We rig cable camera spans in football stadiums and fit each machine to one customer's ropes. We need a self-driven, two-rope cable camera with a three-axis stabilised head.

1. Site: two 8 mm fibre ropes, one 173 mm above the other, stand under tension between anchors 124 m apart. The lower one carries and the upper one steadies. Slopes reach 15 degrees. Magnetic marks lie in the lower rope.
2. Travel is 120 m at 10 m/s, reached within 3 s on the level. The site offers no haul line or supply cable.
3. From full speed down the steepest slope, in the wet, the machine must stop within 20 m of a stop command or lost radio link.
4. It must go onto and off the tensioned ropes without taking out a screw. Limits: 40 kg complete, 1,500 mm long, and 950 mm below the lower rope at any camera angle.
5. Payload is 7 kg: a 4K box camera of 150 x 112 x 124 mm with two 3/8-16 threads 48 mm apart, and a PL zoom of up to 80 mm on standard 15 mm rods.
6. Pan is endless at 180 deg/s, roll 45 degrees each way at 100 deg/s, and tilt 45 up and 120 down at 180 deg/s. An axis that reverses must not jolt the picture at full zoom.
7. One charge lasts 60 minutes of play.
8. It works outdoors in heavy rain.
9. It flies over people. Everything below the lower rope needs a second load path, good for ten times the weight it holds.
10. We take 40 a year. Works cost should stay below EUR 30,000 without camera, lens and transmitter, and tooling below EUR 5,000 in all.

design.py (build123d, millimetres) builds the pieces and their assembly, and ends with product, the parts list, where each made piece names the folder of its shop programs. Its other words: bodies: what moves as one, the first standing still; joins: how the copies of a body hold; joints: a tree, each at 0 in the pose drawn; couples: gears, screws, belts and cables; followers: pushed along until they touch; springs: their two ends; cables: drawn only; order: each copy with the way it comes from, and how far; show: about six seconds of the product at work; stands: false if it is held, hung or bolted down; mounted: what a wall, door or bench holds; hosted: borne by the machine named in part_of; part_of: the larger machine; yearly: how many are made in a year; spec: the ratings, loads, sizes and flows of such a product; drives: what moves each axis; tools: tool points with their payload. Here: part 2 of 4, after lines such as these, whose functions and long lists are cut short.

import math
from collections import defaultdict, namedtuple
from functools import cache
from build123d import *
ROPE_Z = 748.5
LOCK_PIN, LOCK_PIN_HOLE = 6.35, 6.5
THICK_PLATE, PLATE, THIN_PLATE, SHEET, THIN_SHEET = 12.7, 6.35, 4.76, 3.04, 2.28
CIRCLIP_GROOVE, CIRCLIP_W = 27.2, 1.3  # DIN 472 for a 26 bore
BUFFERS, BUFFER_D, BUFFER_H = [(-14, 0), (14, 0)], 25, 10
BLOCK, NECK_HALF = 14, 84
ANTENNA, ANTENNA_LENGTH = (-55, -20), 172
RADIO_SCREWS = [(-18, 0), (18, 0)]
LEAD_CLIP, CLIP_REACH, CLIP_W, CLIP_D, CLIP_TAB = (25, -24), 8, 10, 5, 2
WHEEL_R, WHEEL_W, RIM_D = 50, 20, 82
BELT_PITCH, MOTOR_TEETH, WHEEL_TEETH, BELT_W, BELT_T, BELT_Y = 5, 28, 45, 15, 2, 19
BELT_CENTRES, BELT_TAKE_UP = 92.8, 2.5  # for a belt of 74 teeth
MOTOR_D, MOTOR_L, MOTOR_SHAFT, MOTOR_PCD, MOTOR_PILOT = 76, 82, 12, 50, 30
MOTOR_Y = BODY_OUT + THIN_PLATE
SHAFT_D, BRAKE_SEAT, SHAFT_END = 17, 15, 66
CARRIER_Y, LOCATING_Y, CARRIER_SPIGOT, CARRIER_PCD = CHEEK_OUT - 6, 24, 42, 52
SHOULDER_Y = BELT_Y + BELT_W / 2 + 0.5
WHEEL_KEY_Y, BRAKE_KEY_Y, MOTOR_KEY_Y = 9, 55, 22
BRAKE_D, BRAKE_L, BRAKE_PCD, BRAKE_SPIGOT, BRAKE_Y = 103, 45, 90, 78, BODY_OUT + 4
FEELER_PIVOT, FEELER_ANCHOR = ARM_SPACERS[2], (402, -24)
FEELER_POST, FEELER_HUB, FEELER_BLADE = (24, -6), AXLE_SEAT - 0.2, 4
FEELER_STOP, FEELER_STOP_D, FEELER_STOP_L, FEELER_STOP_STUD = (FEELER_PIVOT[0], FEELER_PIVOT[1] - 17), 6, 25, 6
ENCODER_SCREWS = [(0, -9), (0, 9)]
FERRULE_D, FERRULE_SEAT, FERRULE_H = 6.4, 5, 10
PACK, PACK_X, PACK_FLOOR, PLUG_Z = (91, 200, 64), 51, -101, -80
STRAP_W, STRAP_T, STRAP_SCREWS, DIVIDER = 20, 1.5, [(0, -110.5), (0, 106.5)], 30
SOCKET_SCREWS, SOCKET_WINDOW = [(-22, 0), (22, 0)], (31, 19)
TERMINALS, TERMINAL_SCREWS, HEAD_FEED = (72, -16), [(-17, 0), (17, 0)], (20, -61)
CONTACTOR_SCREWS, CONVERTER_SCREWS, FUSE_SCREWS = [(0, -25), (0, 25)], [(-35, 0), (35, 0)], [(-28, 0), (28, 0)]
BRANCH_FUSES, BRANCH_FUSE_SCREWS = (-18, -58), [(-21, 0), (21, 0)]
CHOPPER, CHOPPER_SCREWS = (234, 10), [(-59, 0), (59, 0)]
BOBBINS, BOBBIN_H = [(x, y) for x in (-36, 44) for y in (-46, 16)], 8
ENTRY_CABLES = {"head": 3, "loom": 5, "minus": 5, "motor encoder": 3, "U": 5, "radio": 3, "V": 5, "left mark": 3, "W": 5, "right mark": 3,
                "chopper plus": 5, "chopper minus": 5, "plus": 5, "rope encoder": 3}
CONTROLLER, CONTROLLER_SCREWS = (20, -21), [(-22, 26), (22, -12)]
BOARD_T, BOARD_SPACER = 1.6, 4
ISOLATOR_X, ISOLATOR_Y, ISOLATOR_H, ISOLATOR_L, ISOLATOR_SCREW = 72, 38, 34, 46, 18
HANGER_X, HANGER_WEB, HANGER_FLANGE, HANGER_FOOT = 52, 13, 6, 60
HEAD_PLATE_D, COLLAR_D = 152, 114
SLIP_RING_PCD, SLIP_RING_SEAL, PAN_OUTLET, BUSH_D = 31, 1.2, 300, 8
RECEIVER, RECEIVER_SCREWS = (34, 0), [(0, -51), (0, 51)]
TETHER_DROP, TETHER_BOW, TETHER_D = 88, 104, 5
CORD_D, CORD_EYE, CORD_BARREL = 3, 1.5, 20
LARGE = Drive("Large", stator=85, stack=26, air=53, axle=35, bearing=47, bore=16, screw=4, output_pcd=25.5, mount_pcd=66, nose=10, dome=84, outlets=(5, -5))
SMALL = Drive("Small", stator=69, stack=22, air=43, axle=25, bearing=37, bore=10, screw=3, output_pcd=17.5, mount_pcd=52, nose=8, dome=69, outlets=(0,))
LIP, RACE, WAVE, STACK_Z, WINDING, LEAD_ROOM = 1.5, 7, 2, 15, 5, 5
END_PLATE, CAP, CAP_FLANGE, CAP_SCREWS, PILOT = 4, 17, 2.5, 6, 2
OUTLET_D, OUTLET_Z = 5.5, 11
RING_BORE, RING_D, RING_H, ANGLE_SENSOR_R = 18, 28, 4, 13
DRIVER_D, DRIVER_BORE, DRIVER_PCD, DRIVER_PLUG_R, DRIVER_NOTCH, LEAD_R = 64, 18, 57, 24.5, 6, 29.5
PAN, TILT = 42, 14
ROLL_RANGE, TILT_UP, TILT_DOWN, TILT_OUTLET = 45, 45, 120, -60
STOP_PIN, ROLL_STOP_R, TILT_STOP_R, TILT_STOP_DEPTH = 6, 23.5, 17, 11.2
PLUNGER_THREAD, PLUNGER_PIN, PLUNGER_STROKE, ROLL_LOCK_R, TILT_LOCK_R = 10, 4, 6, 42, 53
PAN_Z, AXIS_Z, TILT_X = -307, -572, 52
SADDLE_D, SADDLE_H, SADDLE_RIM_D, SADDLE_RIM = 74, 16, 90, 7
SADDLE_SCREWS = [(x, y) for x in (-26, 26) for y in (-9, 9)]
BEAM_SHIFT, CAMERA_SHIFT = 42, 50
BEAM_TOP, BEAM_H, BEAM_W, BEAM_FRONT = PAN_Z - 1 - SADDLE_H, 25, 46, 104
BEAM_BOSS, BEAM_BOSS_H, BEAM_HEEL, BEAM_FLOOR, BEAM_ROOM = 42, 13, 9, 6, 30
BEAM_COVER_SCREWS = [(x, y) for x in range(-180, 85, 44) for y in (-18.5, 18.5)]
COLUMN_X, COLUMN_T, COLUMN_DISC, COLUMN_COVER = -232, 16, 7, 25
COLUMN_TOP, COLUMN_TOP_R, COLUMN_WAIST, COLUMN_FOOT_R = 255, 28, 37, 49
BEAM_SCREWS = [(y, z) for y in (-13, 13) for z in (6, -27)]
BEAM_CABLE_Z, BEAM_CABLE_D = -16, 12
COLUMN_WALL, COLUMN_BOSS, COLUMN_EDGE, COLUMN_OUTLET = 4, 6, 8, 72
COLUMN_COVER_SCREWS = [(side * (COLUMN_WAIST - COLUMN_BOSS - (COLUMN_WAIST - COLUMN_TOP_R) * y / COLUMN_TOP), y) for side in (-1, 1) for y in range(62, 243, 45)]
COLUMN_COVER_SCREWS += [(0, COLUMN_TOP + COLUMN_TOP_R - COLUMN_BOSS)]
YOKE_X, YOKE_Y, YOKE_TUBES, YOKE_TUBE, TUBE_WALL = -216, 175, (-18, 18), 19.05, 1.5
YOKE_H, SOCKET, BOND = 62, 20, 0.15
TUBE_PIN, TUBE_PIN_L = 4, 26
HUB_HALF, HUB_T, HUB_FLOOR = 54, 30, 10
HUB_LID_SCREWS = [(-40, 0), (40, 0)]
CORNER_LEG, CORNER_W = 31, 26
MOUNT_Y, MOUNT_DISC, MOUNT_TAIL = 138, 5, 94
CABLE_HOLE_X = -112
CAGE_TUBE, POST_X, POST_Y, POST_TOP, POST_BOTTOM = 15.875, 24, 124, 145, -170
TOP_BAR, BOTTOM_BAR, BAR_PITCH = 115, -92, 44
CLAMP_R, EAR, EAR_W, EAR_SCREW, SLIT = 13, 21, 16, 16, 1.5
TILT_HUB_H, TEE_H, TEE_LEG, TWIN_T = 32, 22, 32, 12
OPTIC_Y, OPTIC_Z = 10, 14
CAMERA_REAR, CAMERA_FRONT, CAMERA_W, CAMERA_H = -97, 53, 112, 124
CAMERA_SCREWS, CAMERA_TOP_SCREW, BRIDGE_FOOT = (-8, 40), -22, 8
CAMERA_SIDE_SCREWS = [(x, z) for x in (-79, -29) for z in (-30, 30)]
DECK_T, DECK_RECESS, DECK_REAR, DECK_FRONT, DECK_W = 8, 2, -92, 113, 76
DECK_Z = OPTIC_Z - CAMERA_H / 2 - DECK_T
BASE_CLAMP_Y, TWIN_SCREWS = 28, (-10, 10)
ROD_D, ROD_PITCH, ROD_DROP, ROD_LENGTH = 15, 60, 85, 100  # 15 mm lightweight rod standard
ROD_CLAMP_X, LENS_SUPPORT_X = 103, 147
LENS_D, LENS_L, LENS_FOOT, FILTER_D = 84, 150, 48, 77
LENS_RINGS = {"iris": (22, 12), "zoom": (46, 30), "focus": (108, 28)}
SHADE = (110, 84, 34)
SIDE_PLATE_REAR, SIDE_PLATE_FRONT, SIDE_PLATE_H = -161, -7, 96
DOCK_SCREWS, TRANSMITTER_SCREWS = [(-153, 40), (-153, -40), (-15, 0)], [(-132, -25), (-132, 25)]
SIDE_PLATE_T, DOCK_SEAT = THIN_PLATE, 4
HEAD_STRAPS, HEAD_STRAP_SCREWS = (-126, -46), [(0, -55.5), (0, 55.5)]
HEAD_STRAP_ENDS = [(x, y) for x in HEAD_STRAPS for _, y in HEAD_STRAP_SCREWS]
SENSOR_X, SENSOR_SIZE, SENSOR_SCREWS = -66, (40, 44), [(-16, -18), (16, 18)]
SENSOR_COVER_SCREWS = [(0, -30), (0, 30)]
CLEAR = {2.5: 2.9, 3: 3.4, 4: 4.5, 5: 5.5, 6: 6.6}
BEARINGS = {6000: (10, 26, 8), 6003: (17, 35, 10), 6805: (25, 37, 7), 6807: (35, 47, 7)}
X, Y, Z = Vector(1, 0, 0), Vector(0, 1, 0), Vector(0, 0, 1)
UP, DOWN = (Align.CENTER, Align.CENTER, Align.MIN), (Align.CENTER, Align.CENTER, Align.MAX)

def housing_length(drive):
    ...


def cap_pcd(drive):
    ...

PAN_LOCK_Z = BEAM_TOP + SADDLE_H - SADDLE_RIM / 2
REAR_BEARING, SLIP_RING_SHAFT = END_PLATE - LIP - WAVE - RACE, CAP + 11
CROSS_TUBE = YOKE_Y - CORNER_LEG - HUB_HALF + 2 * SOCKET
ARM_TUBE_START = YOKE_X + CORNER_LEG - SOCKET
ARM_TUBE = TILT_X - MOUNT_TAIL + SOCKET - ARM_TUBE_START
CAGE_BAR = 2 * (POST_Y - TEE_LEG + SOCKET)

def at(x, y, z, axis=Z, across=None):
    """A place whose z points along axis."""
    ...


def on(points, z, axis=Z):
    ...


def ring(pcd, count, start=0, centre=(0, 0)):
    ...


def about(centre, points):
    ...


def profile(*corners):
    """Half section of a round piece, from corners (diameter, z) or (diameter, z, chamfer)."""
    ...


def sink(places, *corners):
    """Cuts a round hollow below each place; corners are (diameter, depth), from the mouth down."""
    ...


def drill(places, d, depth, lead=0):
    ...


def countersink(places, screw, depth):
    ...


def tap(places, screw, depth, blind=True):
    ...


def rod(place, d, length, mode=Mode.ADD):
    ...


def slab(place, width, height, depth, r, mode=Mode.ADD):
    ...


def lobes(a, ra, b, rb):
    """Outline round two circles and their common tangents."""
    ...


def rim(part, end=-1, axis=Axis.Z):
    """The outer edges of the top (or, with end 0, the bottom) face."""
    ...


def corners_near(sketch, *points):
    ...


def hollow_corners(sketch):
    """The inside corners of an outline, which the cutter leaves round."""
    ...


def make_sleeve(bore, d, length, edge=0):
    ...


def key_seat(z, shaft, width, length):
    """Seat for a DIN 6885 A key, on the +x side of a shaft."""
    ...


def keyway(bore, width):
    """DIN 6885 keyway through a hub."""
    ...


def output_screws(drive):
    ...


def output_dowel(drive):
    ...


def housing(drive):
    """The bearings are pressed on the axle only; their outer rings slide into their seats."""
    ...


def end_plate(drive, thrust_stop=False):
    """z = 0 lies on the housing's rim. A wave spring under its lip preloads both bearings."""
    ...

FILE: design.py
def hollow_axle(drive):
    seat, nose, hub = drive.axle + 0.01, drive.axle - 0.04, drive.axle + 3
    rear = housing_length(drive) + REAR_BEARING
    end = rear + RACE + WAVE
    with BuildPart() as part:
        revolve(profile((drive.bore, -drive.nose, 0.4), (nose, -drive.nose, 0.4), (nose, LIP - 1), (seat, LIP), (seat, LIP + RACE), (hub, LIP + RACE), (hub, STACK_Z - 4),
                        (hub + 3, STACK_Z - 4), (hub + 3, STACK_Z), (hub - 0.04, STACK_Z), (hub - 0.04, rear, 0.3), (seat, rear), (seat, end, 0.4),
                        (RING_BORE - 0.04, end), (RING_BORE - 0.04, end + RING_H, 0.3), (drive.bore, end + RING_H, 0.4)), Axis.Z)
        tap(on(output_screws(drive), -drive.nose, -Z), drive.screw, 2 * drive.screw + 3)
        drill(on([output_dowel(drive)], -drive.nose, -Z), 2.98, 5, 0.3)
    return part.part


def cap(drive):
    flange = drive.stator + 13
    with BuildPart() as part:
        revolve(profile((DRIVER_D + 2, 0), (flange, 0, 0.4), (flange, CAP_FLANGE, 0.4), (drive.dome, CAP_FLANGE), (drive.dome, CAP), (0, CAP), (0, CAP - 2), (DRIVER_D + 2, CAP - 2)), Axis.Z)
        fillet(rim(part), 3)
        drill([at(drive.dome / 2, y, OUTLET_Z, X) for y in drive.outlets], OUTLET_D, 12)
        drill(on(ring(cap_pcd(drive), CAP_SCREWS, 30), CAP_FLANGE), CLEAR[3], CAP_FLANGE)
    return part.part


def make_large_housing():
    return housing(LARGE)


def make_small_housing():
    return housing(SMALL)


def make_large_end_plate():
    """If thrust overcomes the wave spring, the axle's end lands on the lip before the encoder ring reaches its sensor."""
    return end_plate(LARGE, thrust_stop=True)


def make_small_end_plate():
    return end_plate(SMALL)


def make_large_axle():
    return hollow_axle(LARGE)


def make_small_axle():
    return hollow_axle(SMALL)


def make_large_cap():
    return cap(LARGE)


def make_small_cap():
    return cap(SMALL)


def make_pan_collar():
    with BuildPart() as part:
        revolve(profile((80, 0), (LARGE.stator + 13, 0), (COLLAR_D, 8), (COLLAR_D, CAP, 0.4), (80, CAP)), Axis.Z)
        drill(on(ring(cap_pcd(LARGE), CAP_SCREWS, 30), CAP), CLEAR[3], CAP)
        drill([at(COLLAR_D / 2, 0, OUTLET_Z, X)], OUTLET_D, 20)
    return part.part


def make_driver_board():
    """The motor's lead comes up through the notch. All three plugs lie on top, with their mouths toward the axis."""
    with BuildPart() as part:
        add(make_sleeve(DRIVER_BORE, DRIVER_D, BOARD_T))
        slab(at(0, -DRIVER_D / 2, 0), DRIVER_NOTCH, 2 * DRIVER_NOTCH, BOARD_T, 2, Mode.SUBTRACT)
        drill(on(ring(DRIVER_PCD, 4, 45), BOARD_T), 2.7, BOARD_T)
    return part.part


def axle_seat(place, drive, depth=PILOT):
    """The pilot and dowel hole with which a link sits on a hollow axle."""
    drill([place], drive.axle, depth, 0.4)
    drill([place * Pos(*output_dowel(drive), -depth)], 3.03, 3.5)


def lock_hole(place):
    """Takes the pin of the index plunger that locks an axis for carrying, balancing and changing batteries."""
    drill([place], PLUNGER_PIN + 0.2, PLUNGER_STROKE - 0.5)


def stop_notch(r, start, sweep):
    """A pin at radius r meets its ends just past the range, so an unpowered axis can't wring its cable."""
    with BuildSketch() as notch:
        with BuildLine():
            arc = CenterArc((0, 0), r, start, sweep)
            Polyline(arc @ 1, (0, 0), arc @ 0)
        make_face()
        offset(amount=STOP_PIN / 2 + 0.6)
    return notch.sketch


# ---------------------------------------------------------------- Pan arm

def make_pan_saddle():
    recess, under = LARGE.nose - 1, SADDLE_H - SADDLE_RIM
    with BuildPart() as part:
        revolve(profile((12, 0, 0.5), (SADDLE_D, 0, 1), (SADDLE_D, under), (SADDLE_RIM_D, under, 0.3), (SADDLE_RIM_D, SADDLE_H, 0.3), (12, SADDLE_H)), Axis.Z)
        lock_hole(at(0, -SADDLE_RIM_D / 2, PAN_LOCK_Z - BEAM_TOP, -Y))
        axle_seat(at(0, 0, SADDLE_H), LARGE, recess)
        countersink(on(output_screws(LARGE), 0, -Z), LARGE.screw, SADDLE_H - recess)
        tap(on(SADDLE_SCREWS, SADDLE_H), 5, SADDLE_H, blind=False)
    return part.part


def beam_outline(start):
    with BuildSketch() as outline:
        with Locations((start, 0)):
            Rectangle(BEAM_FRONT - start, BEAM_W, align=(Align.MIN, Align.CENTER))
        fillet(outline.vertices().group_by(Axis.X)[-1], 18)
    return outline.sketch


def beam_slots(points, width):
    with BuildSketch() as slots:
        with Locations(*about((4 - BEAM_SHIFT / 2, 0), points)):
            SlotCenterToCenter(BEAM_SHIFT, width)
    return slots.sketch


def make_pan_beam():
    """z = 0 is its top. It slides up to 38 forward on its slots; 29 balances the pan axis with this camera."""
    with BuildPart() as part:
        extrude(beam_outline(COLUMN_X), -BEAM_H)
        slab(at(COLUMN_X + BEAM_BOSS / 2, 0, -BEAM_H - BEAM_HEEL), BEAM_BOSS, BEAM_W, BEAM_HEEL + BEAM_H + BEAM_BOSS_H, 5)
        start, end = COLUMN_X + BEAM_BOSS + 3, BEAM_FRONT - 10
        slab(at((start + end) / 2, 0, -BEAM_H), end - start, BEAM_ROOM, BEAM_H - BEAM_FLOOR, 8, Mode.SUBTRACT)
        extrude(beam_slots(SADDLE_SCREWS + [(0, 0)], CLEAR[5]), -BEAM_FLOOR, mode=Mode.SUBTRACT)
        fillet(rim(part) + rim(part, 0), 3)
        tap([at(COLUMN_X, y, z, -X) for y, z in BEAM_SCREWS], 5, 12)
        drill([at(COLUMN_X, 0, BEAM_CABLE_Z, -X)], BEAM_CABLE_D, BEAM_BOSS + 3)
        tap(on(BEAM_COVER_SCREWS, -BEAM_H, -Z), 4, 9)
    return part.part


def make_beam_clamp():
    """Spreads the saddle screws' force over the beam's slots."""
    with BuildPart() as part:
        slab(at(0, 0, 0), 68, BEAM_ROOM - 1, SHEET, 3)
        drill(on(SADDLE_SCREWS, SHEET), CLEAR[5], SHEET)
        drill([at(0, 0, SHEET)], BUSH_D, SHEET)
    return part.part


def make_beam_cover():
    """Closes the beam to a box. Its slots let a key in to the saddle screws, and water out."""
    with BuildPart() as part:
        extrude(beam_outline(COLUMN_X + BEAM_BOSS + 0.5), SHEET)
        extrude(beam_slots(SADDLE_SCREWS, 5), SHEET, mode=Mode.SUBTRACT)
        drill(on(BEAM_COVER_SCREWS, SHEET), 4.3, SHEET)  # close fit for M4
    return part.part


def column_outline():
    return lobes((0, 0), COLUMN_WAIST, (0, COLUMN_TOP), COLUMN_TOP_R)


def column_cover_outline():
    with BuildSketch() as outline:
        add(column_outline())
        Rectangle(2 * COLUMN_FOOT_R, 2 * COLUMN_FOOT_R + 2, mode=Mode.SUBTRACT)
        fillet(outline.vertices().group_by(Axis.Y)[0], COLUMN_EDGE + 2)
    return outline.sketch


def column_room(z, top):
    """The hollow that column and cover share, with a boss at each screw."""
    with BuildSketch(Plane.XY.offset(z)) as room:
        add(column_cover_outline())
        offset(amount=-COLUMN_WALL)
        Rectangle(2 * COLUMN_FOOT_R, 2 * top, mode=Mode.INTERSECT)
        offset(amount=-7)
        with Locations(*COLUMN_COVER_SCREWS):
            Circle(COLUMN_BOSS + 7, mode=Mode.SUBTRACT)
        offset(amount=7)
    return room.sketch


def make_column():
    """Origin on the roll axis, y up, z backward from its front face."""
    beam = (0, BEAM_TOP - AXIS_Z)
    with BuildPart() as part:
        with BuildSketch() as outline:
            add(column_outline())
            Circle(COLUMN_FOOT_R)
            fillet(outline.vertices().filter_by(lambda v: 10 < v.Y < COLUMN_FOOT_R), 40)
        extrude(amount=COLUMN_T)
        fillet(rim(part, 0), 3)
        extrude(column_room(COLUMN_WALL, beam[1] - BEAM_H - BEAM_HEEL - COLUMN_WALL), COLUMN_T, dir=Z, mode=Mode.SUBTRACT)
        drill([at(0, 0, COLUMN_T)], LARGE.stator + 6.1, COLUMN_T - COLUMN_DISC, 0.5)
        drill([at(0, 0, COLUMN_DISC)], LARGE.axle + 1, COLUMN_DISC)
        extrude(stop_notch(ROLL_STOP_R, 270 - ROLL_RANGE, 2 * ROLL_RANGE), COLUMN_DISC, dir=Z, mode=Mode.SUBTRACT)
        countersink(on(ring(LARGE.mount_pcd, 4, 45), 0, -Z), 4, COLUMN_DISC)
        sink(on(about(beam, BEAM_SCREWS), COLUMN_T), (10, 0), (10, 6), (CLEAR[5], 6), (CLEAR[5], COLUMN_T))
        drill([at(0, beam[1] + BEAM_CABLE_Z, COLUMN_T)], BEAM_CABLE_D, COLUMN_T, 1)
        tap(on(COLUMN_COVER_SCREWS, COLUMN_T), 4, 10)
        lock_hole(at(0, ROLL_LOCK_R, 0, -Z))
    return part.part


def make_column_cover():
    """Closes the column to a box."""
    with BuildPart() as part:
        extrude(column_cover_outline(), COLUMN_COVER, dir=Z)
        fillet(rim(part), COLUMN_EDGE)
        extrude(column_room(0, COLUMN_TOP + COLUMN_TOP_R), COLUMN_COVER - 3, dir=Z, mode=Mode.SUBTRACT)
        sink(on(COLUMN_COVER_SCREWS, COLUMN_COVER), (8, 0), (8, COLUMN_COVER - 8), (CLEAR[4], COLUMN_COVER - 8), (CLEAR[4], COLUMN_COVER))
        drill([at(x, COLUMN_OUTLET, COLUMN_COVER) for x in LARGE.outlets], OUTLET_D, 3, 0.5)
    return part.part


# ---------------------------------------------------------------- Roll yoke

def tube_sockets(mouth, way=0):
    """Two sockets, one each side of mouth along its x, into which tubes are bonded and pinned; way is the depth of the cable way behind them."""
    places = [mouth * Pos(x, 0) for x in YOKE_TUBES]
    drill(places, YOKE_TUBE + BOND, SOCKET, 0.5)
    drill([mouth * at(side * YOKE_H / 2, 0, -SOCKET / 2, side * X) for side in (-1, 1)], TUBE_PIN, TUBE_PIN_L + 1)
    if way:
        drill(places, 14, way)


def make_yoke_hub():
    """x across the yoke, y up, z forward from its rear face."""
    with BuildPart() as part:
        slab(at(0, 0, 0), 2 * HUB_HALF, YOKE_H, HUB_T, 2)
        with BuildSketch() as lug:
            Rectangle(HUB_HALF, YOKE_H)
            add(lobes((0, 0), 9, (0, ROLL_LOCK_R), 9))
            fillet(hollow_corners(lug), 7)
        extrude(amount=PLUNGER_THREAD)
        chamfer(rim(part) + rim(part, 0), 1.5)
        slab(at(0, 0, HUB_FLOOR), 60, YOKE_H - 8, HUB_T, 5, Mode.SUBTRACT)
        axle_seat(at(0, 0, 0, -Z, Y), LARGE)
        drill([at(0, 0, HUB_FLOOR)], 14, HUB_FLOOR, 1)
        drill(on(output_screws(LARGE), HUB_FLOOR), CLEAR[LARGE.screw], HUB_FLOOR)
        for side in -1, 1:
            tube_sockets(at(side * HUB_HALF, 0, HUB_T / 2, side * X))
            drill([at(side * HUB_HALF, YOKE_TUBES[0], HUB_T / 2, side * X)], 14, 30)
        tap([at(0, ROLL_LOCK_R, 0, -Z)], 8, PLUNGER_THREAD, blind=False)
        drill([at(0, -ROLL_STOP_R, 0, -Z)], STOP_PIN - 0.02, HUB_FLOOR, 0.3)
        tap(on(HUB_LID_SCREWS, HUB_T), 3, 8)
    return part.part


def make_hub_lid():
    with BuildPart() as part:
        slab(at(0, 0, 0), 92, YOKE_H - 4, THIN_SHEET, 6)
        drill(on(HUB_LID_SCREWS, THIN_SHEET), CLEAR[3], THIN_SHEET)
    return part.part


def make_yoke_corner():
    """Its sockets open toward +x and +y; the cable turns the corner inside it."""
    half = CORNER_W / 2
    with BuildPart() as part:
        with BuildSketch() as outline:
            Polygon((-half, -half), (CORNER_LEG, -half), (CORNER_LEG, half), (half, CORNER_LEG), (-half, CORNER_LEG), align=None)
            fillet(outline.vertices().filter_by(lambda v: v.X + v.Y > 0), 2.5)
            fillet(corners_near(outline, (-half, -half)), 15)
        extrude(amount=YOKE_H / 2, both=True)
        fillet(rim(part) + rim(part, 0), 2)
        for mouth in at(CORNER_LEG, 0, 0, X, Z), at(0, CORNER_LEG, 0, Y, Z):
            tube_sockets(mouth, CORNER_LEG + 4)
    return part.part


def tube(d, length):
    return make_sleeve(d - 2 * TUBE_WALL, d, length)


def yoke_tube(length):
    with BuildPart() as part:
        add(tube(YOKE_TUBE, length))
        drill([at(YOKE_TUBE / 2, 0, z, X) for z in (SOCKET / 2, length - SOCKET / 2)], TUBE_PIN, YOKE_TUBE)
    return part.part


def make_cross_tube():
    return yoke_tube(CROSS_TUBE)


def make_arm_tube():
    """The hole in its underside lets out water, and the tilt cable or the safety cord."""
    with BuildPart() as part:
        add(yoke_tube(ARM_TUBE))
        drill([at(YOKE_TUBE / 2, 0, CABLE_HOLE_X - ARM_TUBE_START, X)], 8, 5)
    return part.part


def make_tilt_mount():
    """Origin on the tilt axis, x forward, z outward from its inner face."""
    tubes, block = YOKE_Y - MOUNT_Y, 28
    with BuildPart() as part:
        with BuildSketch() as outline:
            Circle(SMALL.stator / 2 + 6.5)
            RectangleRounded(MOUNT_TAIL, YOKE_H, 2.5, align=(Align.MAX, Align.CENTER))
            fillet(corners_near(outline, (-27, YOKE_H / 2), (-27, -YOKE_H / 2)), 15)
        extrude(amount=MOUNT_DISC + 5)
        slab(at(block / 2 - MOUNT_TAIL, 0, 0), block, YOKE_H, tubes + CORNER_W / 2, 2.5)
        fillet(rim(part), 2)
        slab(at(block / 2 - MOUNT_TAIL, 0, 0), block - 8, YOKE_H - 10, 22, 5, Mode.SUBTRACT)
        drill([at(0, 0, MOUNT_DISC + 5)], SMALL.stator + 6.1, 5, 0.5)
        drill([at(0, 0, MOUNT_DISC)], SMALL.axle + 1, MOUNT_DISC)
        extrude(stop_notch(TILT_STOP_R, 180 - TILT_UP, TILT_UP + TILT_DOWN), MOUNT_DISC, dir=Z, mode=Mode.SUBTRACT)
        countersink(on(ring(SMALL.mount_pcd, 4, 45), 0, -Z), 4, MOUNT_DISC)
        tube_sockets(at(-MOUNT_TAIL, 0, tubes, -X))
        tap([at(-TILT_LOCK_R, 0, 0, -Z)], 8, PLUNGER_THREAD, blind=False)
    return part.part


# ---------------------------------------------------------------- Camera cage

def clamp_eye(x=0, way=1):
    """Outline of a clamp's ring with its ear."""
    with BuildSketch() as eye:
        with Locations((x, 0)):
            Circle(CLAMP_R)
        with Locations((x + way * EAR / 2, 0)):
            RectangleRounded(EAR, EAR_W, 2)
    return eye.sketch


def slit_clamp(bore, height, x=0, way=1, head=Y):
    """Bore, slit and pinch screw of a clamp that lies about z = 0."""
    sink([at(x, 0, height / 2)], (bore + 0.8, 0), (bore, 0.4), (bore, height - 0.4), (bore + 0.8, height))
    seat = at(x + way * EAR_SCREW, head.Y * EAR_W / 2, 0, head)
    tap([seat], 4, EAR_W + 1, blind=False)
    sink([seat * Pos(0, 0, 4)], (8, 0), (8, 5), (CLEAR[4], 5), (CLEAR[4], 4 + EAR_W / 2))
    with Locations((x + way * EAR / 2, 0, 0)):
        Box(EAR + 2, SLIT, height, mode=Mode.SUBTRACT)


CAGE_BORE = 15.9


def make_tilt_hub():
    """z along the post, which slides in it to balance the tilt axis; +y faces the axle."""
    with BuildPart() as part:
        with BuildSketch() as outline:
            add(clamp_eye())
            with Locations((-POST_X - 24, 0)):
                Rectangle(POST_X + 24, 2 * CLAMP_R, align=(Align.MIN, Align.CENTER))
            with Locations((-POST_X, CLAMP_R)):
                Rectangle(TILT_LOCK_R + 7, 10, align=(Align.MAX, Align.MAX))
            fillet(outline.vertices().group_by(Axis.X)[0] + corners_near(outline, (-POST_X - 24, -CLAMP_R)), 2)
            fillet(hollow_corners(outline), 6)
        extrude(amount=TILT_HUB_H / 2, both=True)
        slit_clamp(CAGE_BORE, TILT_HUB_H, head=-Y)
        axle_seat(at(-POST_X, CLAMP_R, 0, Y, -X), SMALL)
        drill([at(-POST_X - TILT_STOP_R, CLAMP_R, 0, Y)], STOP_PIN - 0.02, TILT_STOP_DEPTH, 0.3)
        lock_hole(at(-POST_X - TILT_LOCK_R, CLAMP_R, 0, Y))
        inner = at(-POST_X, -CLAMP_R, 0, -Y)
        drill([inner], BUSH_D, 2 * CLAMP_R, 0.5)
        sink([inner * Pos(*p) for p in output_screws(SMALL)], (6.5, 0), (6.5, 18), (CLEAR[3], 18), (CLEAR[3], 2 * CLAMP_R))
    return part.part


def tee(bars):
    """A post clamp with a socket toward -y for each bar."""
    with BuildPart() as part:
        with BuildSketch() as outline:
            add(clamp_eye())
            Polygon((0, 0), (0, -6), (min(bars) - 11, -6), (min(bars) - 11, -TEE_LEG), (11, -TEE_LEG), (11, 0), align=None)
            fillet(outline.vertices().filter_by(lambda v: v.Y < 1 - TEE_LEG or v.X < -20), 2)
            fillet(hollow_corners(outline), 4.5)
        extrude(amount=TEE_H / 2, both=True)
        slit_clamp(CAGE_BORE, TEE_H)
        drill([at(x, -TEE_LEG, 0, -Y) for x in bars], 16, SOCKET, 0.5)
    return part.part


def make_top_tee():
    return tee([0])


def make_bottom_tee():
    return tee([0, -BAR_PITCH])


def make_cage_post():
    return tube(CAGE_TUBE, POST_TOP - POST_BOTTOM)


def make_cage_bar():
    return tube(CAGE_TUBE, CAGE_BAR)


def twin_clamp(pitch, bore, rise, pad):
    """Clamps two tubes that run along z, and carries a pad at y = rise."""
    with BuildPart() as part:
        with BuildSketch() as outline:
            for side in (-1, 1):
                add(clamp_eye(side * pitch / 2, side))
            Rectangle(pitch, 2 * CLAMP_R)
            Polygon((-pitch / 2, CLAMP_R), (pitch / 2, CLAMP_R), (pad / 2, rise), (-pad / 2, rise), align=None)
            fillet(hollow_corners(outline), 4.5)
        extrude(amount=TWIN_T / 2, both=True)
        for side in (-1, 1):
            slit_clamp(bore, TWIN_T, side * pitch / 2, side, -Y)
    return part.part


def make_base_clamp():
    rise = DECK_Z - BOTTOM_BAR
    with BuildPart() as part:
        add(twin_clamp(BAR_PITCH, CAGE_BORE, rise, 36))
        drill([at(0, 12, TWIN_T / 2)], 18, TWIN_T)
        tap([at(x, rise, 0, Y) for x in TWIN_SCREWS], 4, 10)
    return part.part


def make_rod_clamp():
    rise = DECK_Z - OPTIC_Z + ROD_DROP
    with BuildPart() as part:
        add(twin_clamp(ROD_PITCH, ROD_D + 0.03, rise, 36))
        tap([at(x, rise, 0, Y) for x in TWIN_SCREWS], 4, 10)
    return part.part


def make_lens_support():
    rise = ROD_DROP - LENS_FOOT
    with BuildPart() as part:
        add(twin_clamp(ROD_PITCH, ROD_D + 0.03, rise, 16))
        sink([at(0, -CLAMP_R, 0, -Y)], (8, 0), (8, CLAMP_R + rise - 20), (CLEAR[4], CLAMP_R + rise - 20), (CLEAR[4], CLAMP_R + rise))
    return part.part


def make_top_bridge():
    """Ties the camera's top to the upper bar, which runs along z."""
    drop, screw = TOP_BAR - OPTIC_Z - CAMERA_H / 2, CAMERA_TOP_SCREW - POST_X
    end = screw - CAMERA_SHIFT / 2 - 8
    with BuildPart() as part:
        with BuildSketch() as outline:
            add(clamp_eye())
            Polygon((-7, 0), (-7, BRIDGE_FOOT - drop), (end, BRIDGE_FOOT - drop), (end, -drop), (7, -drop), (7, 0), align=None)
            fillet(hollow_corners(outline), 3.5)
        extrude(amount=8, both=True)
        slit_clamp(CAGE_BORE, 16)
        with BuildSketch(Plane(at(screw, -drop, 0, Y))):
            SlotCenterToCenter(CAMERA_SHIFT, 6.6)  # for a 1/4-20 UNC camera screw
        extrude(amount=BRIDGE_FOOT, mode=Mode.SUBTRACT)
    return part.part


DECK_SCREWS = [(POST_X + BAR_PITCH / 2 + x, side * BASE_CLAMP_Y) for side in (-1, 1) for x in TWIN_SCREWS] + [(ROD_CLAMP_X, y) for y in TWIN_SCREWS]


def make_camera_plate():
    """The camera slides 25 each way on it to balance the tilt axis."""
    rear, front = CAMERA_SCREWS
    with BuildPart() as part:
        slab(at((DECK_FRONT + DECK_REAR) / 2, 0, 0), DECK_FRONT - DECK_REAR, DECK_W, DECK_T, 10)
        for width, depth in (10, DECK_T), (15, DECK_RECESS):  # for 3/8-16 UNC camera screws
            with BuildSketch(), Locations(((rear + front) / 2, 0)):
                SlotCenterToCenter(front - rear + CAMERA_SHIFT, width)
            extrude(amount=depth, mode=Mode.SUBTRACT)
        countersink(on(DECK_SCREWS, DECK_T), 4, DECK_T)
        tap(on([(SENSOR_X + x, -y) for x, y in SENSOR_SCREWS], DECK_T), 2.5, DECK_T, blind=False)
        tap(on(about((SENSOR_X, 0), SENSOR_COVER_SCREWS), DECK_T), 3, DECK_T, blind=False)
    return part.part


def make_accessory_plate():
    with BuildPart() as part:
        with BuildSketch() as outline:
            with Locations(((SIDE_PLATE_FRONT + SIDE_PLATE_REAR) / 2, 0)):
                RectangleRounded(SIDE_PLATE_FRONT - SIDE_PLATE_REAR, SIDE_PLATE_H, 6)
            with Locations(*[(x, 0) for x in HEAD_STRAPS]):
                RectangleRounded(STRAP_W, SIDE_PLATE_H + 26, 3)
            fillet(hollow_corners(outline), 4)
        extrude(amount=SIDE_PLATE_T)
        for x in (-105, -54):
            slab(at(x, 0, 0), 36, 64, SIDE_PLATE_T, 6, Mode.SUBTRACT)
        countersink(on(CAMERA_SIDE_SCREWS + TRANSMITTER_SCREWS, SIDE_PLATE_T), 3, SIDE_PLATE_T)
        tap(on(DOCK_SCREWS + HEAD_STRAP_ENDS, SIDE_PLATE_T), 3, SIDE_PLATE_T, blind=False)
    return part.part


def make_sensor_board():
    with BuildPart() as part:
        slab(at(0, 0, 0), *SENSOR_SIZE, BOARD_T, 2)
        drill(on(SENSOR_SCREWS, BOARD_T), 2.7, BOARD_T)
    return part.part


def make_sensor_cover():
    length, width = SENSOR_SIZE
    with BuildPart() as part:
        slab(at(0, 0, 0), length + 6, width + 6, 14, 5)
        fillet(rim(part), 3)
        slab(at(0, 0, 0), 12, 70, 2, 5)
        slab(at(0, 0, 0), length + 2, width + 2, 12, 3, Mode.SUBTRACT)
        drill(on(SENSOR_COVER_SCREWS, 2), CLEAR[3], 2)
        drill([at(0, side * (width / 2 + 3), 8, side * Y) for side in (-1, 1)], 4.5, 3)
    return part.part


# ---------------------------------------------------------------- Bought parts

SCREW_STANDARDS = {"Cap": "ISO4762", "Button": "ISO7380", "Countersunk": "ISO10642", "Set": "ISO4026"}
CAP_HEADS = {2.5: (4.5, 2), 3: (5.5, 2.5), 4: (7, 3), 5: (8.5, 4), 6: (10, 5), 8: (13, 6), 6.35: (9.5, 4.76), 9.525: (14.3, 7.94)}
SMALL_KEYS = {3: 2, 4: 2.5, 5: 3}


def make_screw(kind, d, length):
    tip = [(0, -length), (d, -length, 0.12 * d)]
    if kind == "Cap":
        head, key = CAP_HEADS[d]
        top, outline = d, [(d, 0), (head, 0), (head, d, 0.1 * d)]
    elif kind == "Button":
        top, key, outline = 0.55 * d, SMALL_KEYS[d], [(d, 0), (1.9 * d, 0), (1.9 * d, 0.08 * d), (1.6 * d, 0.3 * d), (0.8 * d, 0.55 * d)]
    elif kind == "Countersunk":
        top, key, outline = 0, SMALL_KEYS[d], [(d, -0.62 * d), (2.24 * d, 0)]
    else:
        top, key, outline = 0, d / 2, [(d, 0)]
    with BuildPart() as part:
        revolve(profile(*tip, *outline, (0, top)), Axis.Z)
        with BuildSketch(Plane.XY.offset(top)):
            RegularPolygon(key / 2, 6, major_radius=False)
        extrude(amount=-0.45 * d, mode=Mode.SUBTRACT)
    return part.part


def make_nut(d, flats, height):
    with BuildPart() as part:
        with BuildSketch():
            RegularPolygon(flats / 2, 6, major_radius=False)
            Circle(d / 2, mode=Mode.SUBTRACT)
        extrude(amount=height)
    return part.part


def make_pin(d, length, edge=0.3):
    with BuildPart() as part:
        revolve(profile((0, 0), (d, 0, edge), (d, length, edge), (0, length)), Axis.Z)
    return part.part


def make_lock_pin(grip):
    """Its button lets the two balls behind the grip sink into the shank."""
    with BuildPart() as part:
        revolve(profile((0, -grip - 7), (LOCK_PIN, -grip - 7, 0.8), (LOCK_PIN, 0), (12, 0), (12, 3), (9, 4), (9, 9), (12, 10), (12, 12), (5, 12), (5, 15), (0, 15)), Axis.Z)
        with Locations((-2.4, 0, -grip - 0.8), (2.4, 0, -grip - 0.8)):
            Sphere(1.25)
    return part.part


def make_plunger_body():
    with BuildPart() as part:
        add(make_nut(PLUNGER_PIN + 0.05, 10, 6))
        with Locations((0, 0, -PLUNGER_THREAD)):
            add(make_sleeve(PLUNGER_PIN + 0.05, 8, PLUNGER_THREAD))
    return part.part


def make_plunger_pin():
    knob = 6 + PLUNGER_STROKE
    with BuildPart() as part:
        revolve(profile((0, -PLUNGER_THREAD), (PLUNGER_PIN, -PLUNGER_THREAD, 0.5), (PLUNGER_PIN, knob), (10, knob), (10, knob + 5), (16, knob + 8), (16, knob + 12, 1.5), (0, knob + 12)), Axis.Z)
    return part.part


def make_circlip():
    with BuildPart() as part:
        add(make_sleeve(22, CIRCLIP_GROOVE, CIRCLIP_W - 0.1))
        Box(CIRCLIP_GROOVE, 7, 2 * CIRCLIP_W, align=(Align.MIN, Align.CENTER, Align.CENTER), mode=Mode.SUBTRACT)
    return part.part


def make_wave_spring(drive):
    """3.8 high when free; its crests are drawn 0.1 into the ring and the lip that they press on."""
    t, step = 0.45, drive.bearing / 4 - 1
    wave = [(k * step, -0.1 if k % 2 else WAVE + 0.1 - t) for k in range(-3, 4)]
    with BuildPart() as part:
        with BuildSketch(Plane.XZ):
            with BuildLine():
                lower = Spline(*wave, tangents=[(1, 0)] * len(wave))
                upper = Spline(*about((0, t), wave), tangents=[(1, 0)] * len(wave))
                Line(lower @ 0, upper @ 0)
                Line(lower @ 1, upper @ 1)
            make_face()
        extrude(amount=drive.bearing, both=True)
        with Locations((0, 0, -1)):
            add(make_sleeve(drive.bearing - 6, drive.bearing - 0.2, WAVE + 2), mode=Mode.INTERSECT)
    return part.part


def make_buffer():
    with BuildPart() as part:
        revolve(profile((0, -10), (6, -10, 0.6), (6, 0), (BUFFER_D, 0), (BUFFER_D, BUFFER_H), (0, BUFFER_H)), Axis.Z)
        fillet(rim(part), 5)
    return part.part


def make_hood_ferrule():
    """Takes the captive screw's force down to the plate; the screw's waist runs in its short thread."""
    with BuildPart() as part:
        revolve(profile((4.5, 0), (FERRULE_D, 0, 0.2), (FERRULE_D, FERRULE_SEAT), (8.8, FERRULE_SEAT), (8.8, FERRULE_H), (4, FERRULE_H), (4, FERRULE_H - 2.5), (4.5, FERRULE_H - 2.5)), Axis.Z)
    return part.part


def make_hood_screw():
    with BuildPart() as part:
        add(make_screw("Cap", 4, 16))
        with Locations((0, 0, 0.5 - FERRULE_H)):
            add(make_sleeve(3, 5, FERRULE_H - 0.5), mode=Mode.SUBTRACT)
    return part.part


def make_key(shaft, width, length):
    with BuildPart() as part:
        extrude(key_seat(0, shaft, width, length), width)
    return part.part


def make_bearing_ring(number, inner):
    bore, d, width = BEARINGS[number]
    split = bore + 0.32 * (d - bore)
    return make_sleeve(bore, split, width, 0.3) if inner else make_sleeve(split + 0.1, d, width, 0.3)


def make_head_bearing_ring(inner):
    """The 6807's row of balls is drawn as one ring, which runs in the outer race."""
    bore, d, width = BEARINGS[6807]
    with BuildPart() as part:
        add(make_bearing_ring(6807, inner))
        with Locations((0, 0, width / 2)):
            Torus((bore + d) / 4, 1.6 if inner else 1.65, mode=Mode.ADD if inner else Mode.SUBTRACT)
    return part.part


def pulley_d(teeth):
    """5MGT pulleys and belt are drawn without their teeth."""
    return teeth * BELT_PITCH / math.pi - 1.14


def make_wheel_pulley():
    d, half = pulley_d(WHEEL_TEETH), BELT_W / 2 + 0.5
    with BuildPart() as part:
        revolve(profile((SHAFT_D, WHEEL_W / 2), (30, WHEEL_W / 2), (30, BELT_Y - half), (d, BELT_Y - half), (d, SHOULDER_Y, 0.4), (SHAFT_D, SHOULDER_Y)), Axis.Z)
        keyway(SHAFT_D, 5)
    return part.part


def make_motor_pulley():
    d, half = pulley_d(MOTOR_TEETH), BELT_W / 2 + 0.5
    with BuildPart() as part:
        revolve(profile((MOTOR_SHAFT, -half - 1), (48, -half - 1), (48, -half), (d, -half), (d, half), (48, half), (48, half + 1), (24, half + 1), (24, half + 9), (MOTOR_SHAFT, half + 9)), Axis.Z)
        keyway(MOTOR_SHAFT, 4)
        tap([at(0, 12, half + 5, Y)], 4, 12, blind=False)
    return part.part


def make_belt():
    small, large = pulley_d(MOTOR_TEETH) / 2, pulley_d(WHEEL_TEETH) / 2
    with BuildPart() as part:
        with BuildSketch():
            add(lobes((-BELT_CENTRES, 0), small + BELT_T, (0, 0), large + BELT_T))
            add(lobes((-BELT_CENTRES, 0), small, (0, 0), large), mode=Mode.SUBTRACT)
        extrude(amount=BELT_W / 2, both=True)
    return part.part


def make_travel_motor():
    with BuildPart() as part:
        revolve(profile((MOTOR_SHAFT + 0.1, -2), (MOTOR_PILOT, -2, 0.4), (MOTOR_PILOT, 0), (MOTOR_D, 0, 1), (MOTOR_D, MOTOR_L - 14, 2), (46, MOTOR_L - 14), (46, MOTOR_L, 2),
                        (0, MOTOR_L), (0, 60.1), (MOTOR_SHAFT + 0.1, 60.1)), Axis.Z)
        tap(on(ring(MOTOR_PCD, 4, 45), 0, -Z), 5, 10, blind=False)
    return part.part


def make_motor_shaft():
    with BuildPart() as part:
        revolve(profile((0, -35), (MOTOR_SHAFT, -35, 0.5), (MOTOR_SHAFT, 60), (0, 60)), Axis.Z)
        extrude(key_seat(MOTOR_KEY_Y - MOTOR_Y, MOTOR_SHAFT, 4, 14), 4, mode=Mode.SUBTRACT)
    return part.part


def make_brake():
    with BuildPart() as part:
        revolve(profile((32, 0), (BRAKE_D, 0), (BRAKE_D, BRAKE_L, 1.5), (32, BRAKE_L), (32, 11.2), (78, 11.2), (78, 4.8), (32, 4.8)), Axis.Z)
        drill(on(ring(BRAKE_PCD, 3, 30), BRAKE_L), CLEAR[5], BRAKE_L)
    return part.part


def make_brake_disc():
    nose, end = CARRIER_Y + BEARINGS[6003][2] - BRAKE_Y, SHAFT_END + 0.5 - BRAKE_Y
    with BuildPart() as part:
        revolve(profile((BRAKE_SEAT, nose), (22, nose), (22, 5), (76, 5), (76, 11), (22, 11), (22, end), (BRAKE_SEAT, end)), Axis.Z)
        keyway(BRAKE_SEAT, 5)
    return part.part


def make_encoder():
    with BuildPart() as part:
        revolve(profile((6.1, -2), (8.9, -2), (8.9, 0), (24, 0), (24, 18, 1), (0, 18), (0, 12.05), (12.2, 12.05), (12.2, 7.95), (6.1, 7.95)), Axis.Z)
        tap(on(ENCODER_SCREWS, 0, -Z), 3, 6, blind=False)
    return part.part


def make_encoder_shaft():
    with BuildPart() as part:
        revolve(profile((0, 0), (5.98, 0, 0.3), (5.98, 30), (12, 30), (12, 34), (0, 34)), Axis.Z)
    return part.part


def make_cable_bush(length=6):
    with BuildPart() as part:
        revolve(profile((5.5, -length), (BUSH_D - 0.2, -length, 0.4), (BUSH_D - 0.2, 0), (10, 0), (10, 1, 0.4), (5.5, 1, 0.4)), Axis.Z)
    return part.part


def make_o_ring(bore, cord):
    with BuildPart() as part:
        Torus((bore + cord) / 2, cord / 2)
    return part.part


def make_spring_post():
    with BuildPart() as part:
        revolve(profile((0, -FEELER_BLADE), (3, -FEELER_BLADE), (3, 0), (6, 0), (6, 8.5), (3, 8.5), (3, 10.5), (6, 10.5), (6, 12), (0, 12)), Axis.Z)
    return part.part

def make_feeler_stop():
    """The feeler arm rests on it when the trolley is off the rope."""
    with BuildPart() as part:
        revolve(profile((0, -FEELER_STOP_STUD), (3, -FEELER_STOP_STUD, 0.3), (3, 0), (FEELER_STOP_D, 0), (FEELER_STOP_D, FEELER_STOP_L, 0.3), (0, FEELER_STOP_L)), Axis.Z)
        with Locations((0, 0, FEELER_STOP_L)):
            Box(FEELER_STOP_D, 0.8, 1.2, align=DOWN, mode=Mode.SUBTRACT)
    return part.part


FEELER_HOOK = about(FEELER_PIVOT, [FEELER_POST])[0]


def make_feeler_spring():
    """Hooked on two posts: 40 free and 75 fitted, it pulls 18 N and presses the wheel on with 10."""
    r = 4.5
    foot, top = r - 2.02, math.dist(FEELER_ANCHOR, FEELER_HOOK) + 2.02 - r
    with BuildPart() as part:
        revolve(profile((2 * r - 1, foot + r), (2 * r + 1, foot + r), (2 * r + 1, top - r), (2 * r - 1, top - r)), Axis.Z)
        with Locations(at(0, 0, foot, Y), at(0, 0, top, Y)):
            Torus(r, 0.5)
        with Locations((0, 0, foot + r + 0.6), (0, 0, top - r - 0.6)):
            Box(1.4, 2 * r, 1)
    return part.part


def make_battery():
    with BuildPart() as part:
        Box(*PACK, align=(Align.CENTER, Align.MIN, Align.MIN))
        fillet(part.edges(), 5)
        slab(at(0, PLUG_Z - PACK_FLOOR, 0, -Z), 22, 10, 16, 3)
    return part.part


def make_battery_socket():
    """Its flange stands on two rubber mounts, so it follows the pack's plug and bears none of the pack's weight."""
    mouth = at(0, 0, -BOBBIN_H - PLATE)
    with BuildPart() as part:
        slab(at(0, 0, 0), 54, 15, 3, 3)
        slab(mouth, 27, 15, 20, 3)
        slab(mouth, 22.4, 10.4, 14, 3, Mode.SUBTRACT)
        drill(on(SOCKET_SCREWS, 3), CLEAR[3], 3)
    return part.part


def strap_loop(bottom, top, front):
    """A strap's way round a battery, with a tab at each end."""
    t = STRAP_T
    with BuildPart() as part:
        with BuildSketch(Plane.YZ) as section:
            Polygon((bottom - 13, 0), (bottom, 0), (bottom, front), (top, front), (top, 0), (top + 13, 0),
                    (top + 13, t), (top + t, t), (top + t, front + t), (bottom - t, front + t), (bottom - t, t), (bottom - 13, t), align=None)
            fillet(corners_near(section, (top + t, front + t), (bottom - t, front + t)), 5 + t)
            fillet(corners_near(section, (top, front), (bottom, front)), 5)
        extrude(amount=STRAP_W / 2, both=True)
    return part.part


def make_head_strap():
    """Keeps a camera battery on its dock if the latch lets go; its halves are cinched together on top."""
    half, front, t = SIDE_PLATE_H / 2, 56, STRAP_T
    with BuildPart() as part:
        add(strap_loop(-half, half, front))
        with Locations((0, half + t, front / 2)):
            Box(STRAP_W, t, 36, align=(Align.CENTER, Align.MIN, Align.CENTER))
        drill(on(HEAD_STRAP_SCREWS, t), CLEAR[3], t)
    return part.part


def make_battery_strap():
    """Runs round a pack and the tray's floor; its halves are cinched together in front."""
    front, t = THIN_SHEET + PACK[2], STRAP_T
    with BuildPart() as part:
        add(strap_loop(PACK_FLOOR - THIN_SHEET, PACK_FLOOR + PACK[1], front))
        with Locations((0, 0, front + t)):
            Box(STRAP_W, 110, t, align=UP)
        drill(on(STRAP_SCREWS, t), CLEAR[4], t)
    return part.part


def make_contactor():
    with BuildPart() as part:
        slab(at(0, 0, 0), 20, 60, 4, 6)
        rod(at(0, 0, 0), 40, 44)
        for x in (-10, 10):
            rod(at(x, 0, 44), 14, 11)
        drill(on(CONTACTOR_SCREWS, 4), CLEAR[4], 4)
    return part.part


def make_converter():
    with BuildPart() as part:
        slab(at(0, 0, 0), 80, 40, 4, 3)
        slab(at(0, 0, 0), 60, 40, 24, 2)
        with Locations((0, 0, 24)), GridLocations(0, 6, 1, 6):
            Box(60, 3, 8, align=DOWN, mode=Mode.SUBTRACT)
        drill(on(CONVERTER_SCREWS, 4), CLEAR[4], 4)
    return part.part


def make_chopper():
    with BuildPart() as part:
        slab(at(0, 0, 0), 130, 70, 4, 4)
        slab(at(0, 0, 0), 104, 70, 22, 2)
        with Locations((0, 0, 22)), GridLocations(0, 8, 1, 8):
            Box(104, 4, 6, align=DOWN, mode=Mode.SUBTRACT)
        drill(on(CHOPPER_SCREWS, 4), CLEAR[5], 4)
    return part.part


def make_fuse_holder():
    with BuildPart() as part:
        slab(at(0, 0, 0), 66, 18, 4, 4)
        slab(at(0, 0, 0), 46, 20, 24, 3)
        drill(on(FUSE_SCREWS, 4), CLEAR[4], 4)
    return part.part


def make_branch_fuses():
    with BuildPart() as part:
        slab(at(0, 0, 0), 52, 16, 4, 3)
        slab(at(0, 0, 0), 32, 16, 24, 2)
        drill(on(BRANCH_FUSE_SCREWS, 4), CLEAR[4], 4)
    return part.part


def make_terminal_block():
    with BuildPart() as part:
        slab(at(0, 0, 0), 44, 16, 4, 3)
        slab(at(0, 0, 0), 25, 16, 18, 1)
        drill(on(TERMINAL_SCREWS, 4), CLEAR[4], 4)
    return part.part


def make_stop_button():
    with BuildPart() as part:
        revolve(profile((0, -30), (22, -30), (22, 0), (29, 0), (29, 5), (18, 5), (18, 11), (32, 11), (32, 19, 3), (0, 19)), Axis.Z)
    return part.part


def make_key_switch():
    with BuildPart() as part:
        revolve(profile((0, -30), (22, -30), (22, 0), (29, 0), (29, 8, 2), (16, 8), (16, 12, 1), (0, 12)), Axis.Z)
        slab(at(0, 0, 12, -Z), 2, 8, 6, 0.5, Mode.SUBTRACT)
    return part.part


def make_radio():
    with BuildPart() as part:
        slab(at(0, 0, 0, -Z), 48, 26, 14, 3)
        rod(at(0, 0, 0), 6.35, BLOCK + 6)  # SMA bulkhead jack, 1/4-36 UNS
        tap(on(RADIO_SCREWS, 0), 3, 8, blind=False)
    return part.part


def make_lead_clip():
    """The lead runs through its loop along x."""
    loop = at(-CLIP_W / 2, CLIP_REACH, CLIP_D / 2, X)
    with BuildPart() as part:
        with BuildSketch():
            Circle(CLIP_W / 2)
            Rectangle(CLIP_W, CLIP_REACH, align=(Align.CENTER, Align.MIN))
        extrude(amount=CLIP_TAB)
        rod(loop, CLIP_D, CLIP_W)
        rod(loop, ENTRY_CABLES["left mark"], CLIP_W, Mode.SUBTRACT)
        drill([at(0, 0, CLIP_TAB)], CLEAR[4], CLIP_TAB)
    return part.part


def make_antenna():
    with BuildPart() as part:
        revolve(profile((6.35, 0), (13, 0), (13, 26), (10, 32), (9, ANTENNA_LENGTH, 2.5), (0, ANTENNA_LENGTH), (0, 7), (6.35, 7)), Axis.Z)
    return part.part


def make_bobbin():
    with BuildPart() as part:
        revolve(profile((3, 0), (12, 0), (12, BOBBIN_H), (3, BOBBIN_H), (3, BOBBIN_H + 3.8), (0, BOBBIN_H + 3.8), (0, 6), (3, 6)), Axis.Z)
    return part.part


def make_speed_controller():
    with BuildPart() as part:
        slab(at(0, 0, 0), 64, 70, 28, 4)
        tap(on(CONTROLLER_SCREWS, 0, -Z), 3, 6, blind=False)
    return part.part


def make_isolator():
    with BuildPart() as part:
        with Locations((0, 0, 4), (0, 0, ISOLATOR_H - 4)):
            Box(11, ISOLATOR_L, 8)
        with Locations(*[at(0, y, ISOLATOR_H / 2, Y) for y in (-10.5, -3.5, 3.5, 10.5)]):
            Torus(ISOLATOR_H / 2 - 4, 2.4)
        tap([at(0, side * ISOLATOR_SCREW, z, way) for side in (-1, 1) for z, way in ((0, -Z), (ISOLATOR_H, Z))], 4, 8, blind=False)
    return part.part


def make_tether():
    """Catches the head if the isolators fail; its upper eye lies at z = 0."""
    foot, r = HANGER_X + HANGER_WEB, TETHER_D / 2
    with BuildPart() as part:
        with BuildLine():
            Spline((NECK_HALF + r, 0, -7), (TETHER_BOW, -12, -44), (TETHER_BOW - 14, -28, -78), (foot + r, -7, -TETHER_DROP), tangents=(-Z, Y))
        with BuildSketch(Plane(at(NECK_HALF + r, 0, -7))):
            Circle(r - 0.1)
        sweep()
        for eye in at(NECK_HALF, 0, 0, X), at(foot, 0, -TETHER_DROP, X):
            rod(eye, 18, TETHER_D)
            rod(eye, 8.4, TETHER_D, Mode.SUBTRACT)
    return part.part


def make_cord_eye():
    """The safety cord leaves its barrel along x."""
    with BuildPart() as part:
        extrude(lobes((0, 0), 5.5, (10, 0), 3), CORD_EYE, dir=Z)
        rod(at(8, 0, CORD_D, X), 5, CORD_BARREL - 8)
        drill([at(0, 0, CORD_EYE)], 6.5, CORD_EYE)
    return part.part


def make_slip_ring():
    with BuildPart() as part:
        revolve(profile((8.1, -3), (19.7, -3), (19.7, 0), (37, 0), (37, 2.5), (22, 2.5), (22, 48), (18, 48), (18, 74, 2), (0, 74), (0, 30.1), (8.1, 30.1)), Axis.Z)
        drill(on(ring(SLIP_RING_PCD, 3, 60), 2.5), CLEAR[3], 2.5)
    return part.part


def make_slip_ring_rotor():
    with BuildPart() as part:
        revolve(profile((0, -SLIP_RING_SHAFT), (8, -SLIP_RING_SHAFT, 0.5), (8, 30), (0, 30)), Axis.Z)
    return part.part


def make_head_receiver():
    with BuildPart() as part:
        slab(at(0, 0, 0), 30, 72, 58, 4)
        fillet(rim(part), 3)
        slab(at(0, 0, 0), 14, 112, 2.5, 5)
        drill(on(RECEIVER_SCREWS, 2.5), CLEAR[3], 2.5)
    return part.part


def make_stator(drive):
    outer, inner = drive.stator - 4, drive.air + 2
    with BuildPart() as part:
        revolve(profile((drive.air, 0), (inner, 0), (inner, -WINDING, 1.5), (outer, -WINDING, 1.5), (outer, 0), (drive.stator, 0), (drive.stator, drive.stack), (outer, drive.stack),
                        (outer, drive.stack + WINDING, 1.5), (inner, drive.stack + WINDING, 1.5), (inner, drive.stack), (drive.air, drive.stack)), Axis.Z)
    return part.part


def make_magnet_ring(drive):
    return make_sleeve(drive.axle + 3, drive.air - 1, drive.stack)


def make_camera():
    """x along the optical axis."""
    middle, length = (CAMERA_FRONT + CAMERA_REAR) / 2, CAMERA_FRONT - CAMERA_REAR
    with BuildPart() as part:
        with Locations((middle, 0, 0)):
            Box(length, CAMERA_W, CAMERA_H)
        fillet(part.edges(), 7)
        rod(at(CAMERA_FRONT, 0, 0, X), 72, 8)
        sink([at(CAMERA_FRONT + 8, 0, 0, X)], (54, 0), (54, 8), (40, 8), (40, 52))  # PL lens mount, with the sensor 52 behind its flange
        slab(at(middle + 30, CAMERA_W / 2 - 1, 22, Y), 62, 42, 1, 3, Mode.SUBTRACT)
        with Locations(at(middle - 38, CAMERA_W / 2, 16, Y)), GridLocations(7, 0, 6, 1):
            Box(3, 56, 2, align=DOWN, mode=Mode.SUBTRACT)
        with Locations(at(middle + 30, CAMERA_W / 2, -40, Y)), GridLocations(16, 0, 4, 1):
            Cylinder(4, 1.5, align=UP)
        with Locations(at(CAMERA_REAR, 28, 0, -X)), GridLocations(0, 24, 1, 3):
            Cylinder(4.8, 10, align=UP)  # BNC, control and supply sockets
        drill([at(x, 0, -CAMERA_H / 2, -Z) for x in CAMERA_SCREWS], 9.525, 11)
        drill([at(CAMERA_TOP_SCREW, 0, CAMERA_H / 2)], 6.35, 9)
        drill([at(x, -CAMERA_W / 2, z - OPTIC_Z, -Y) for x, z in CAMERA_SIDE_SCREWS], 3, 7)
    return part.part


def make_lens():
    """z along the optical axis from the camera's front, y up; the servo unit lies on its -x side."""
    with BuildPart() as part:
        revolve(profile((0, 0), (53.95, 0), (53.95, 8), (66, 8), (LENS_D - 6, 18), (LENS_D - 6, LENS_L - 12), (LENS_D, LENS_L - 12), (LENS_D, LENS_L),
                        (FILTER_D, LENS_L), (FILTER_D, LENS_L - 5), (0, LENS_L - 5)), Axis.Z)
        slab(at(-LENS_D / 2 - 15.2, 0, 16), 30, 58, 116, 12)
        slab(at(-LENS_D / 2, 0, 80), 20, 36, 24, 2)
        foot = at(0, -LENS_FOOT, LENS_SUPPORT_X - CAMERA_FRONT, Y)
        rod(foot, 14, 12)
        drill([foot * Rot(180, 0, 0)], 4, 8)
        for start, width in LENS_RINGS.values():
            revolve(profile((LENS_D - 10, start - 0.1), (LENS_D - 5, start - 0.1), (LENS_D - 5, start + width + 0.1), (LENS_D - 10, start + width + 0.1)), Axis.Z, mode=Mode.SUBTRACT)
    return part.part


def make_lens_ring(width):
    with BuildPart() as part:
        with BuildSketch():
            Circle(LENS_D / 2)
            Circle(LENS_D / 2 - 4.95, mode=Mode.SUBTRACT)
            with PolarLocations(LENS_D / 2, 36):
                Rectangle(1.6, 2.5, mode=Mode.SUBTRACT)
        extrude(amount=width)
    return part.part


def make_lens_shade():
    width, height, length = SHADE
    with BuildPart() as part:
        for wall, mode in (0, Mode.ADD), (2, Mode.SUBTRACT):
            with BuildSketch(Plane.XY.offset(wall)):
                RectangleRounded(width - 18 - 2 * wall, height + 6 - 2 * wall, 26 - wall)
            with BuildSketch(Plane.XY.offset(length)):
                RectangleRounded(width - 2 * wall, height - 2 * wall, 14 - wall)
            loft(mode=mode)
        rod(at(0, 0, -10), LENS_D + 5, 10)
        sink([at(0, 0, -10, -Z)], (LENS_D, 0), (LENS_D, 10), (LENS_D - 6, 10), (LENS_D - 6, 12))
    return part.part


def make_battery_dock():
    with BuildPart() as part:
        slab(at((SIDE_PLATE_FRONT + SIDE_PLATE_REAR) / 2, 0, 0), SIDE_PLATE_FRONT - SIDE_PLATE_REAR, SIDE_PLATE_H, 10, 6)
        sink(on(DOCK_SCREWS, 10), (6.5, 0), (6.5, 10 - DOCK_SEAT), (CLEAR[3], 10 - DOCK_SEAT), (CLEAR[3], 10))
        for x in HEAD_BATTERIES:
            extrude(v_wedge(x, 0.1), SIDE_PLATE_H, mode=Mode.SUBTRACT)
            slab(at(x, 13, 0), 11, 28, 10, 1, Mode.SUBTRACT)
            with BuildSketch(Plane.YZ.offset(x)):  # the latch, with its lead-in
                Polygon((-2, 4.5), (25, 4.5), (25, 5.7), (21, 6.6), (20.1, 6.6), (20.1, 5.9), (-2, 5.9), align=None)
            extrude(amount=4, both=True)
    return part.part


HEAD_BATTERIES = [(SIDE_PLATE_FRONT + SIDE_PLATE_REAR) / 2 + side * 38 for side in (-1, 1)]


def v_wedge(x, play=0):
    """Section of a V-mount dovetail."""
    with BuildSketch(Plane((x, -20, 10), -X, Y)) as wedge:
        Polygon((-9 - play, 0), (-12 - play, -4 - play), (12 + play, -4 - play), (9 + play, 0), align=None)
    return wedge.sketch


def make_head_battery():
    with BuildPart() as part:
        slab(at(0, 0, 10), 73, SIDE_PLATE_H, 46, 7)
        fillet(rim(part), 5)
        extrude(v_wedge(0), 40)
    return part.part


def make_video_transmitter():
    with BuildPart() as part:
        slab(at(0, 0, 0), 58, 88, 24, 5)
        for x in (-16, 16):
            rod(at(x, 44, 12, Y), 8, 26)
        drill(on([(0, y) for _, y in TRANSMITTER_SCREWS], 0, -Z), 3, 7)
    return part.part


def make_tube_plug():
    with BuildPart() as part:
        bore = CAGE_TUBE - 2 * TUBE_WALL - 0.25
        revolve(profile((0, -10), (bore, -10, 1), (bore, 0), (18, 0), (18, 4, 1.5), (0, 4)), Axis.Z)
    return part.part


# ---------------------------------------------------------------- Places of the copies, in their order of assembly

PLACES, BODIES, JOINS, SCREWS, NAMED, LOCKS = defaultdict(list), defaultdict(list, span=[]), [], {}, {}, {}
TROLLEY = Pos(0, 0, ROPE_Z)
HEAD = TROLLEY * Rot(0, 0, PAN)
YOKE = HEAD * Pos(0, 0, AXIS_Z)
CAGE = YOKE * Pos(TILT_X, 0, 0) * Rot(0, TILT, 0)
FLIP = Rot(180, 0, 0)


def turned(place, way):
    return Vector((Location((0, 0, 0), place.orientation) * Pos(*way)).position)


def numbers(vector):
    return [round(v, 6) for v in vector]


def spot(place):
    return numbers(place.position)


def near(x, z, y):
    """A place whose z faces the near side and whose y is up."""
    return at(x, y, z, -Y, X)


def far(x, z, y):
    return at(x, y, z, Y, -X)
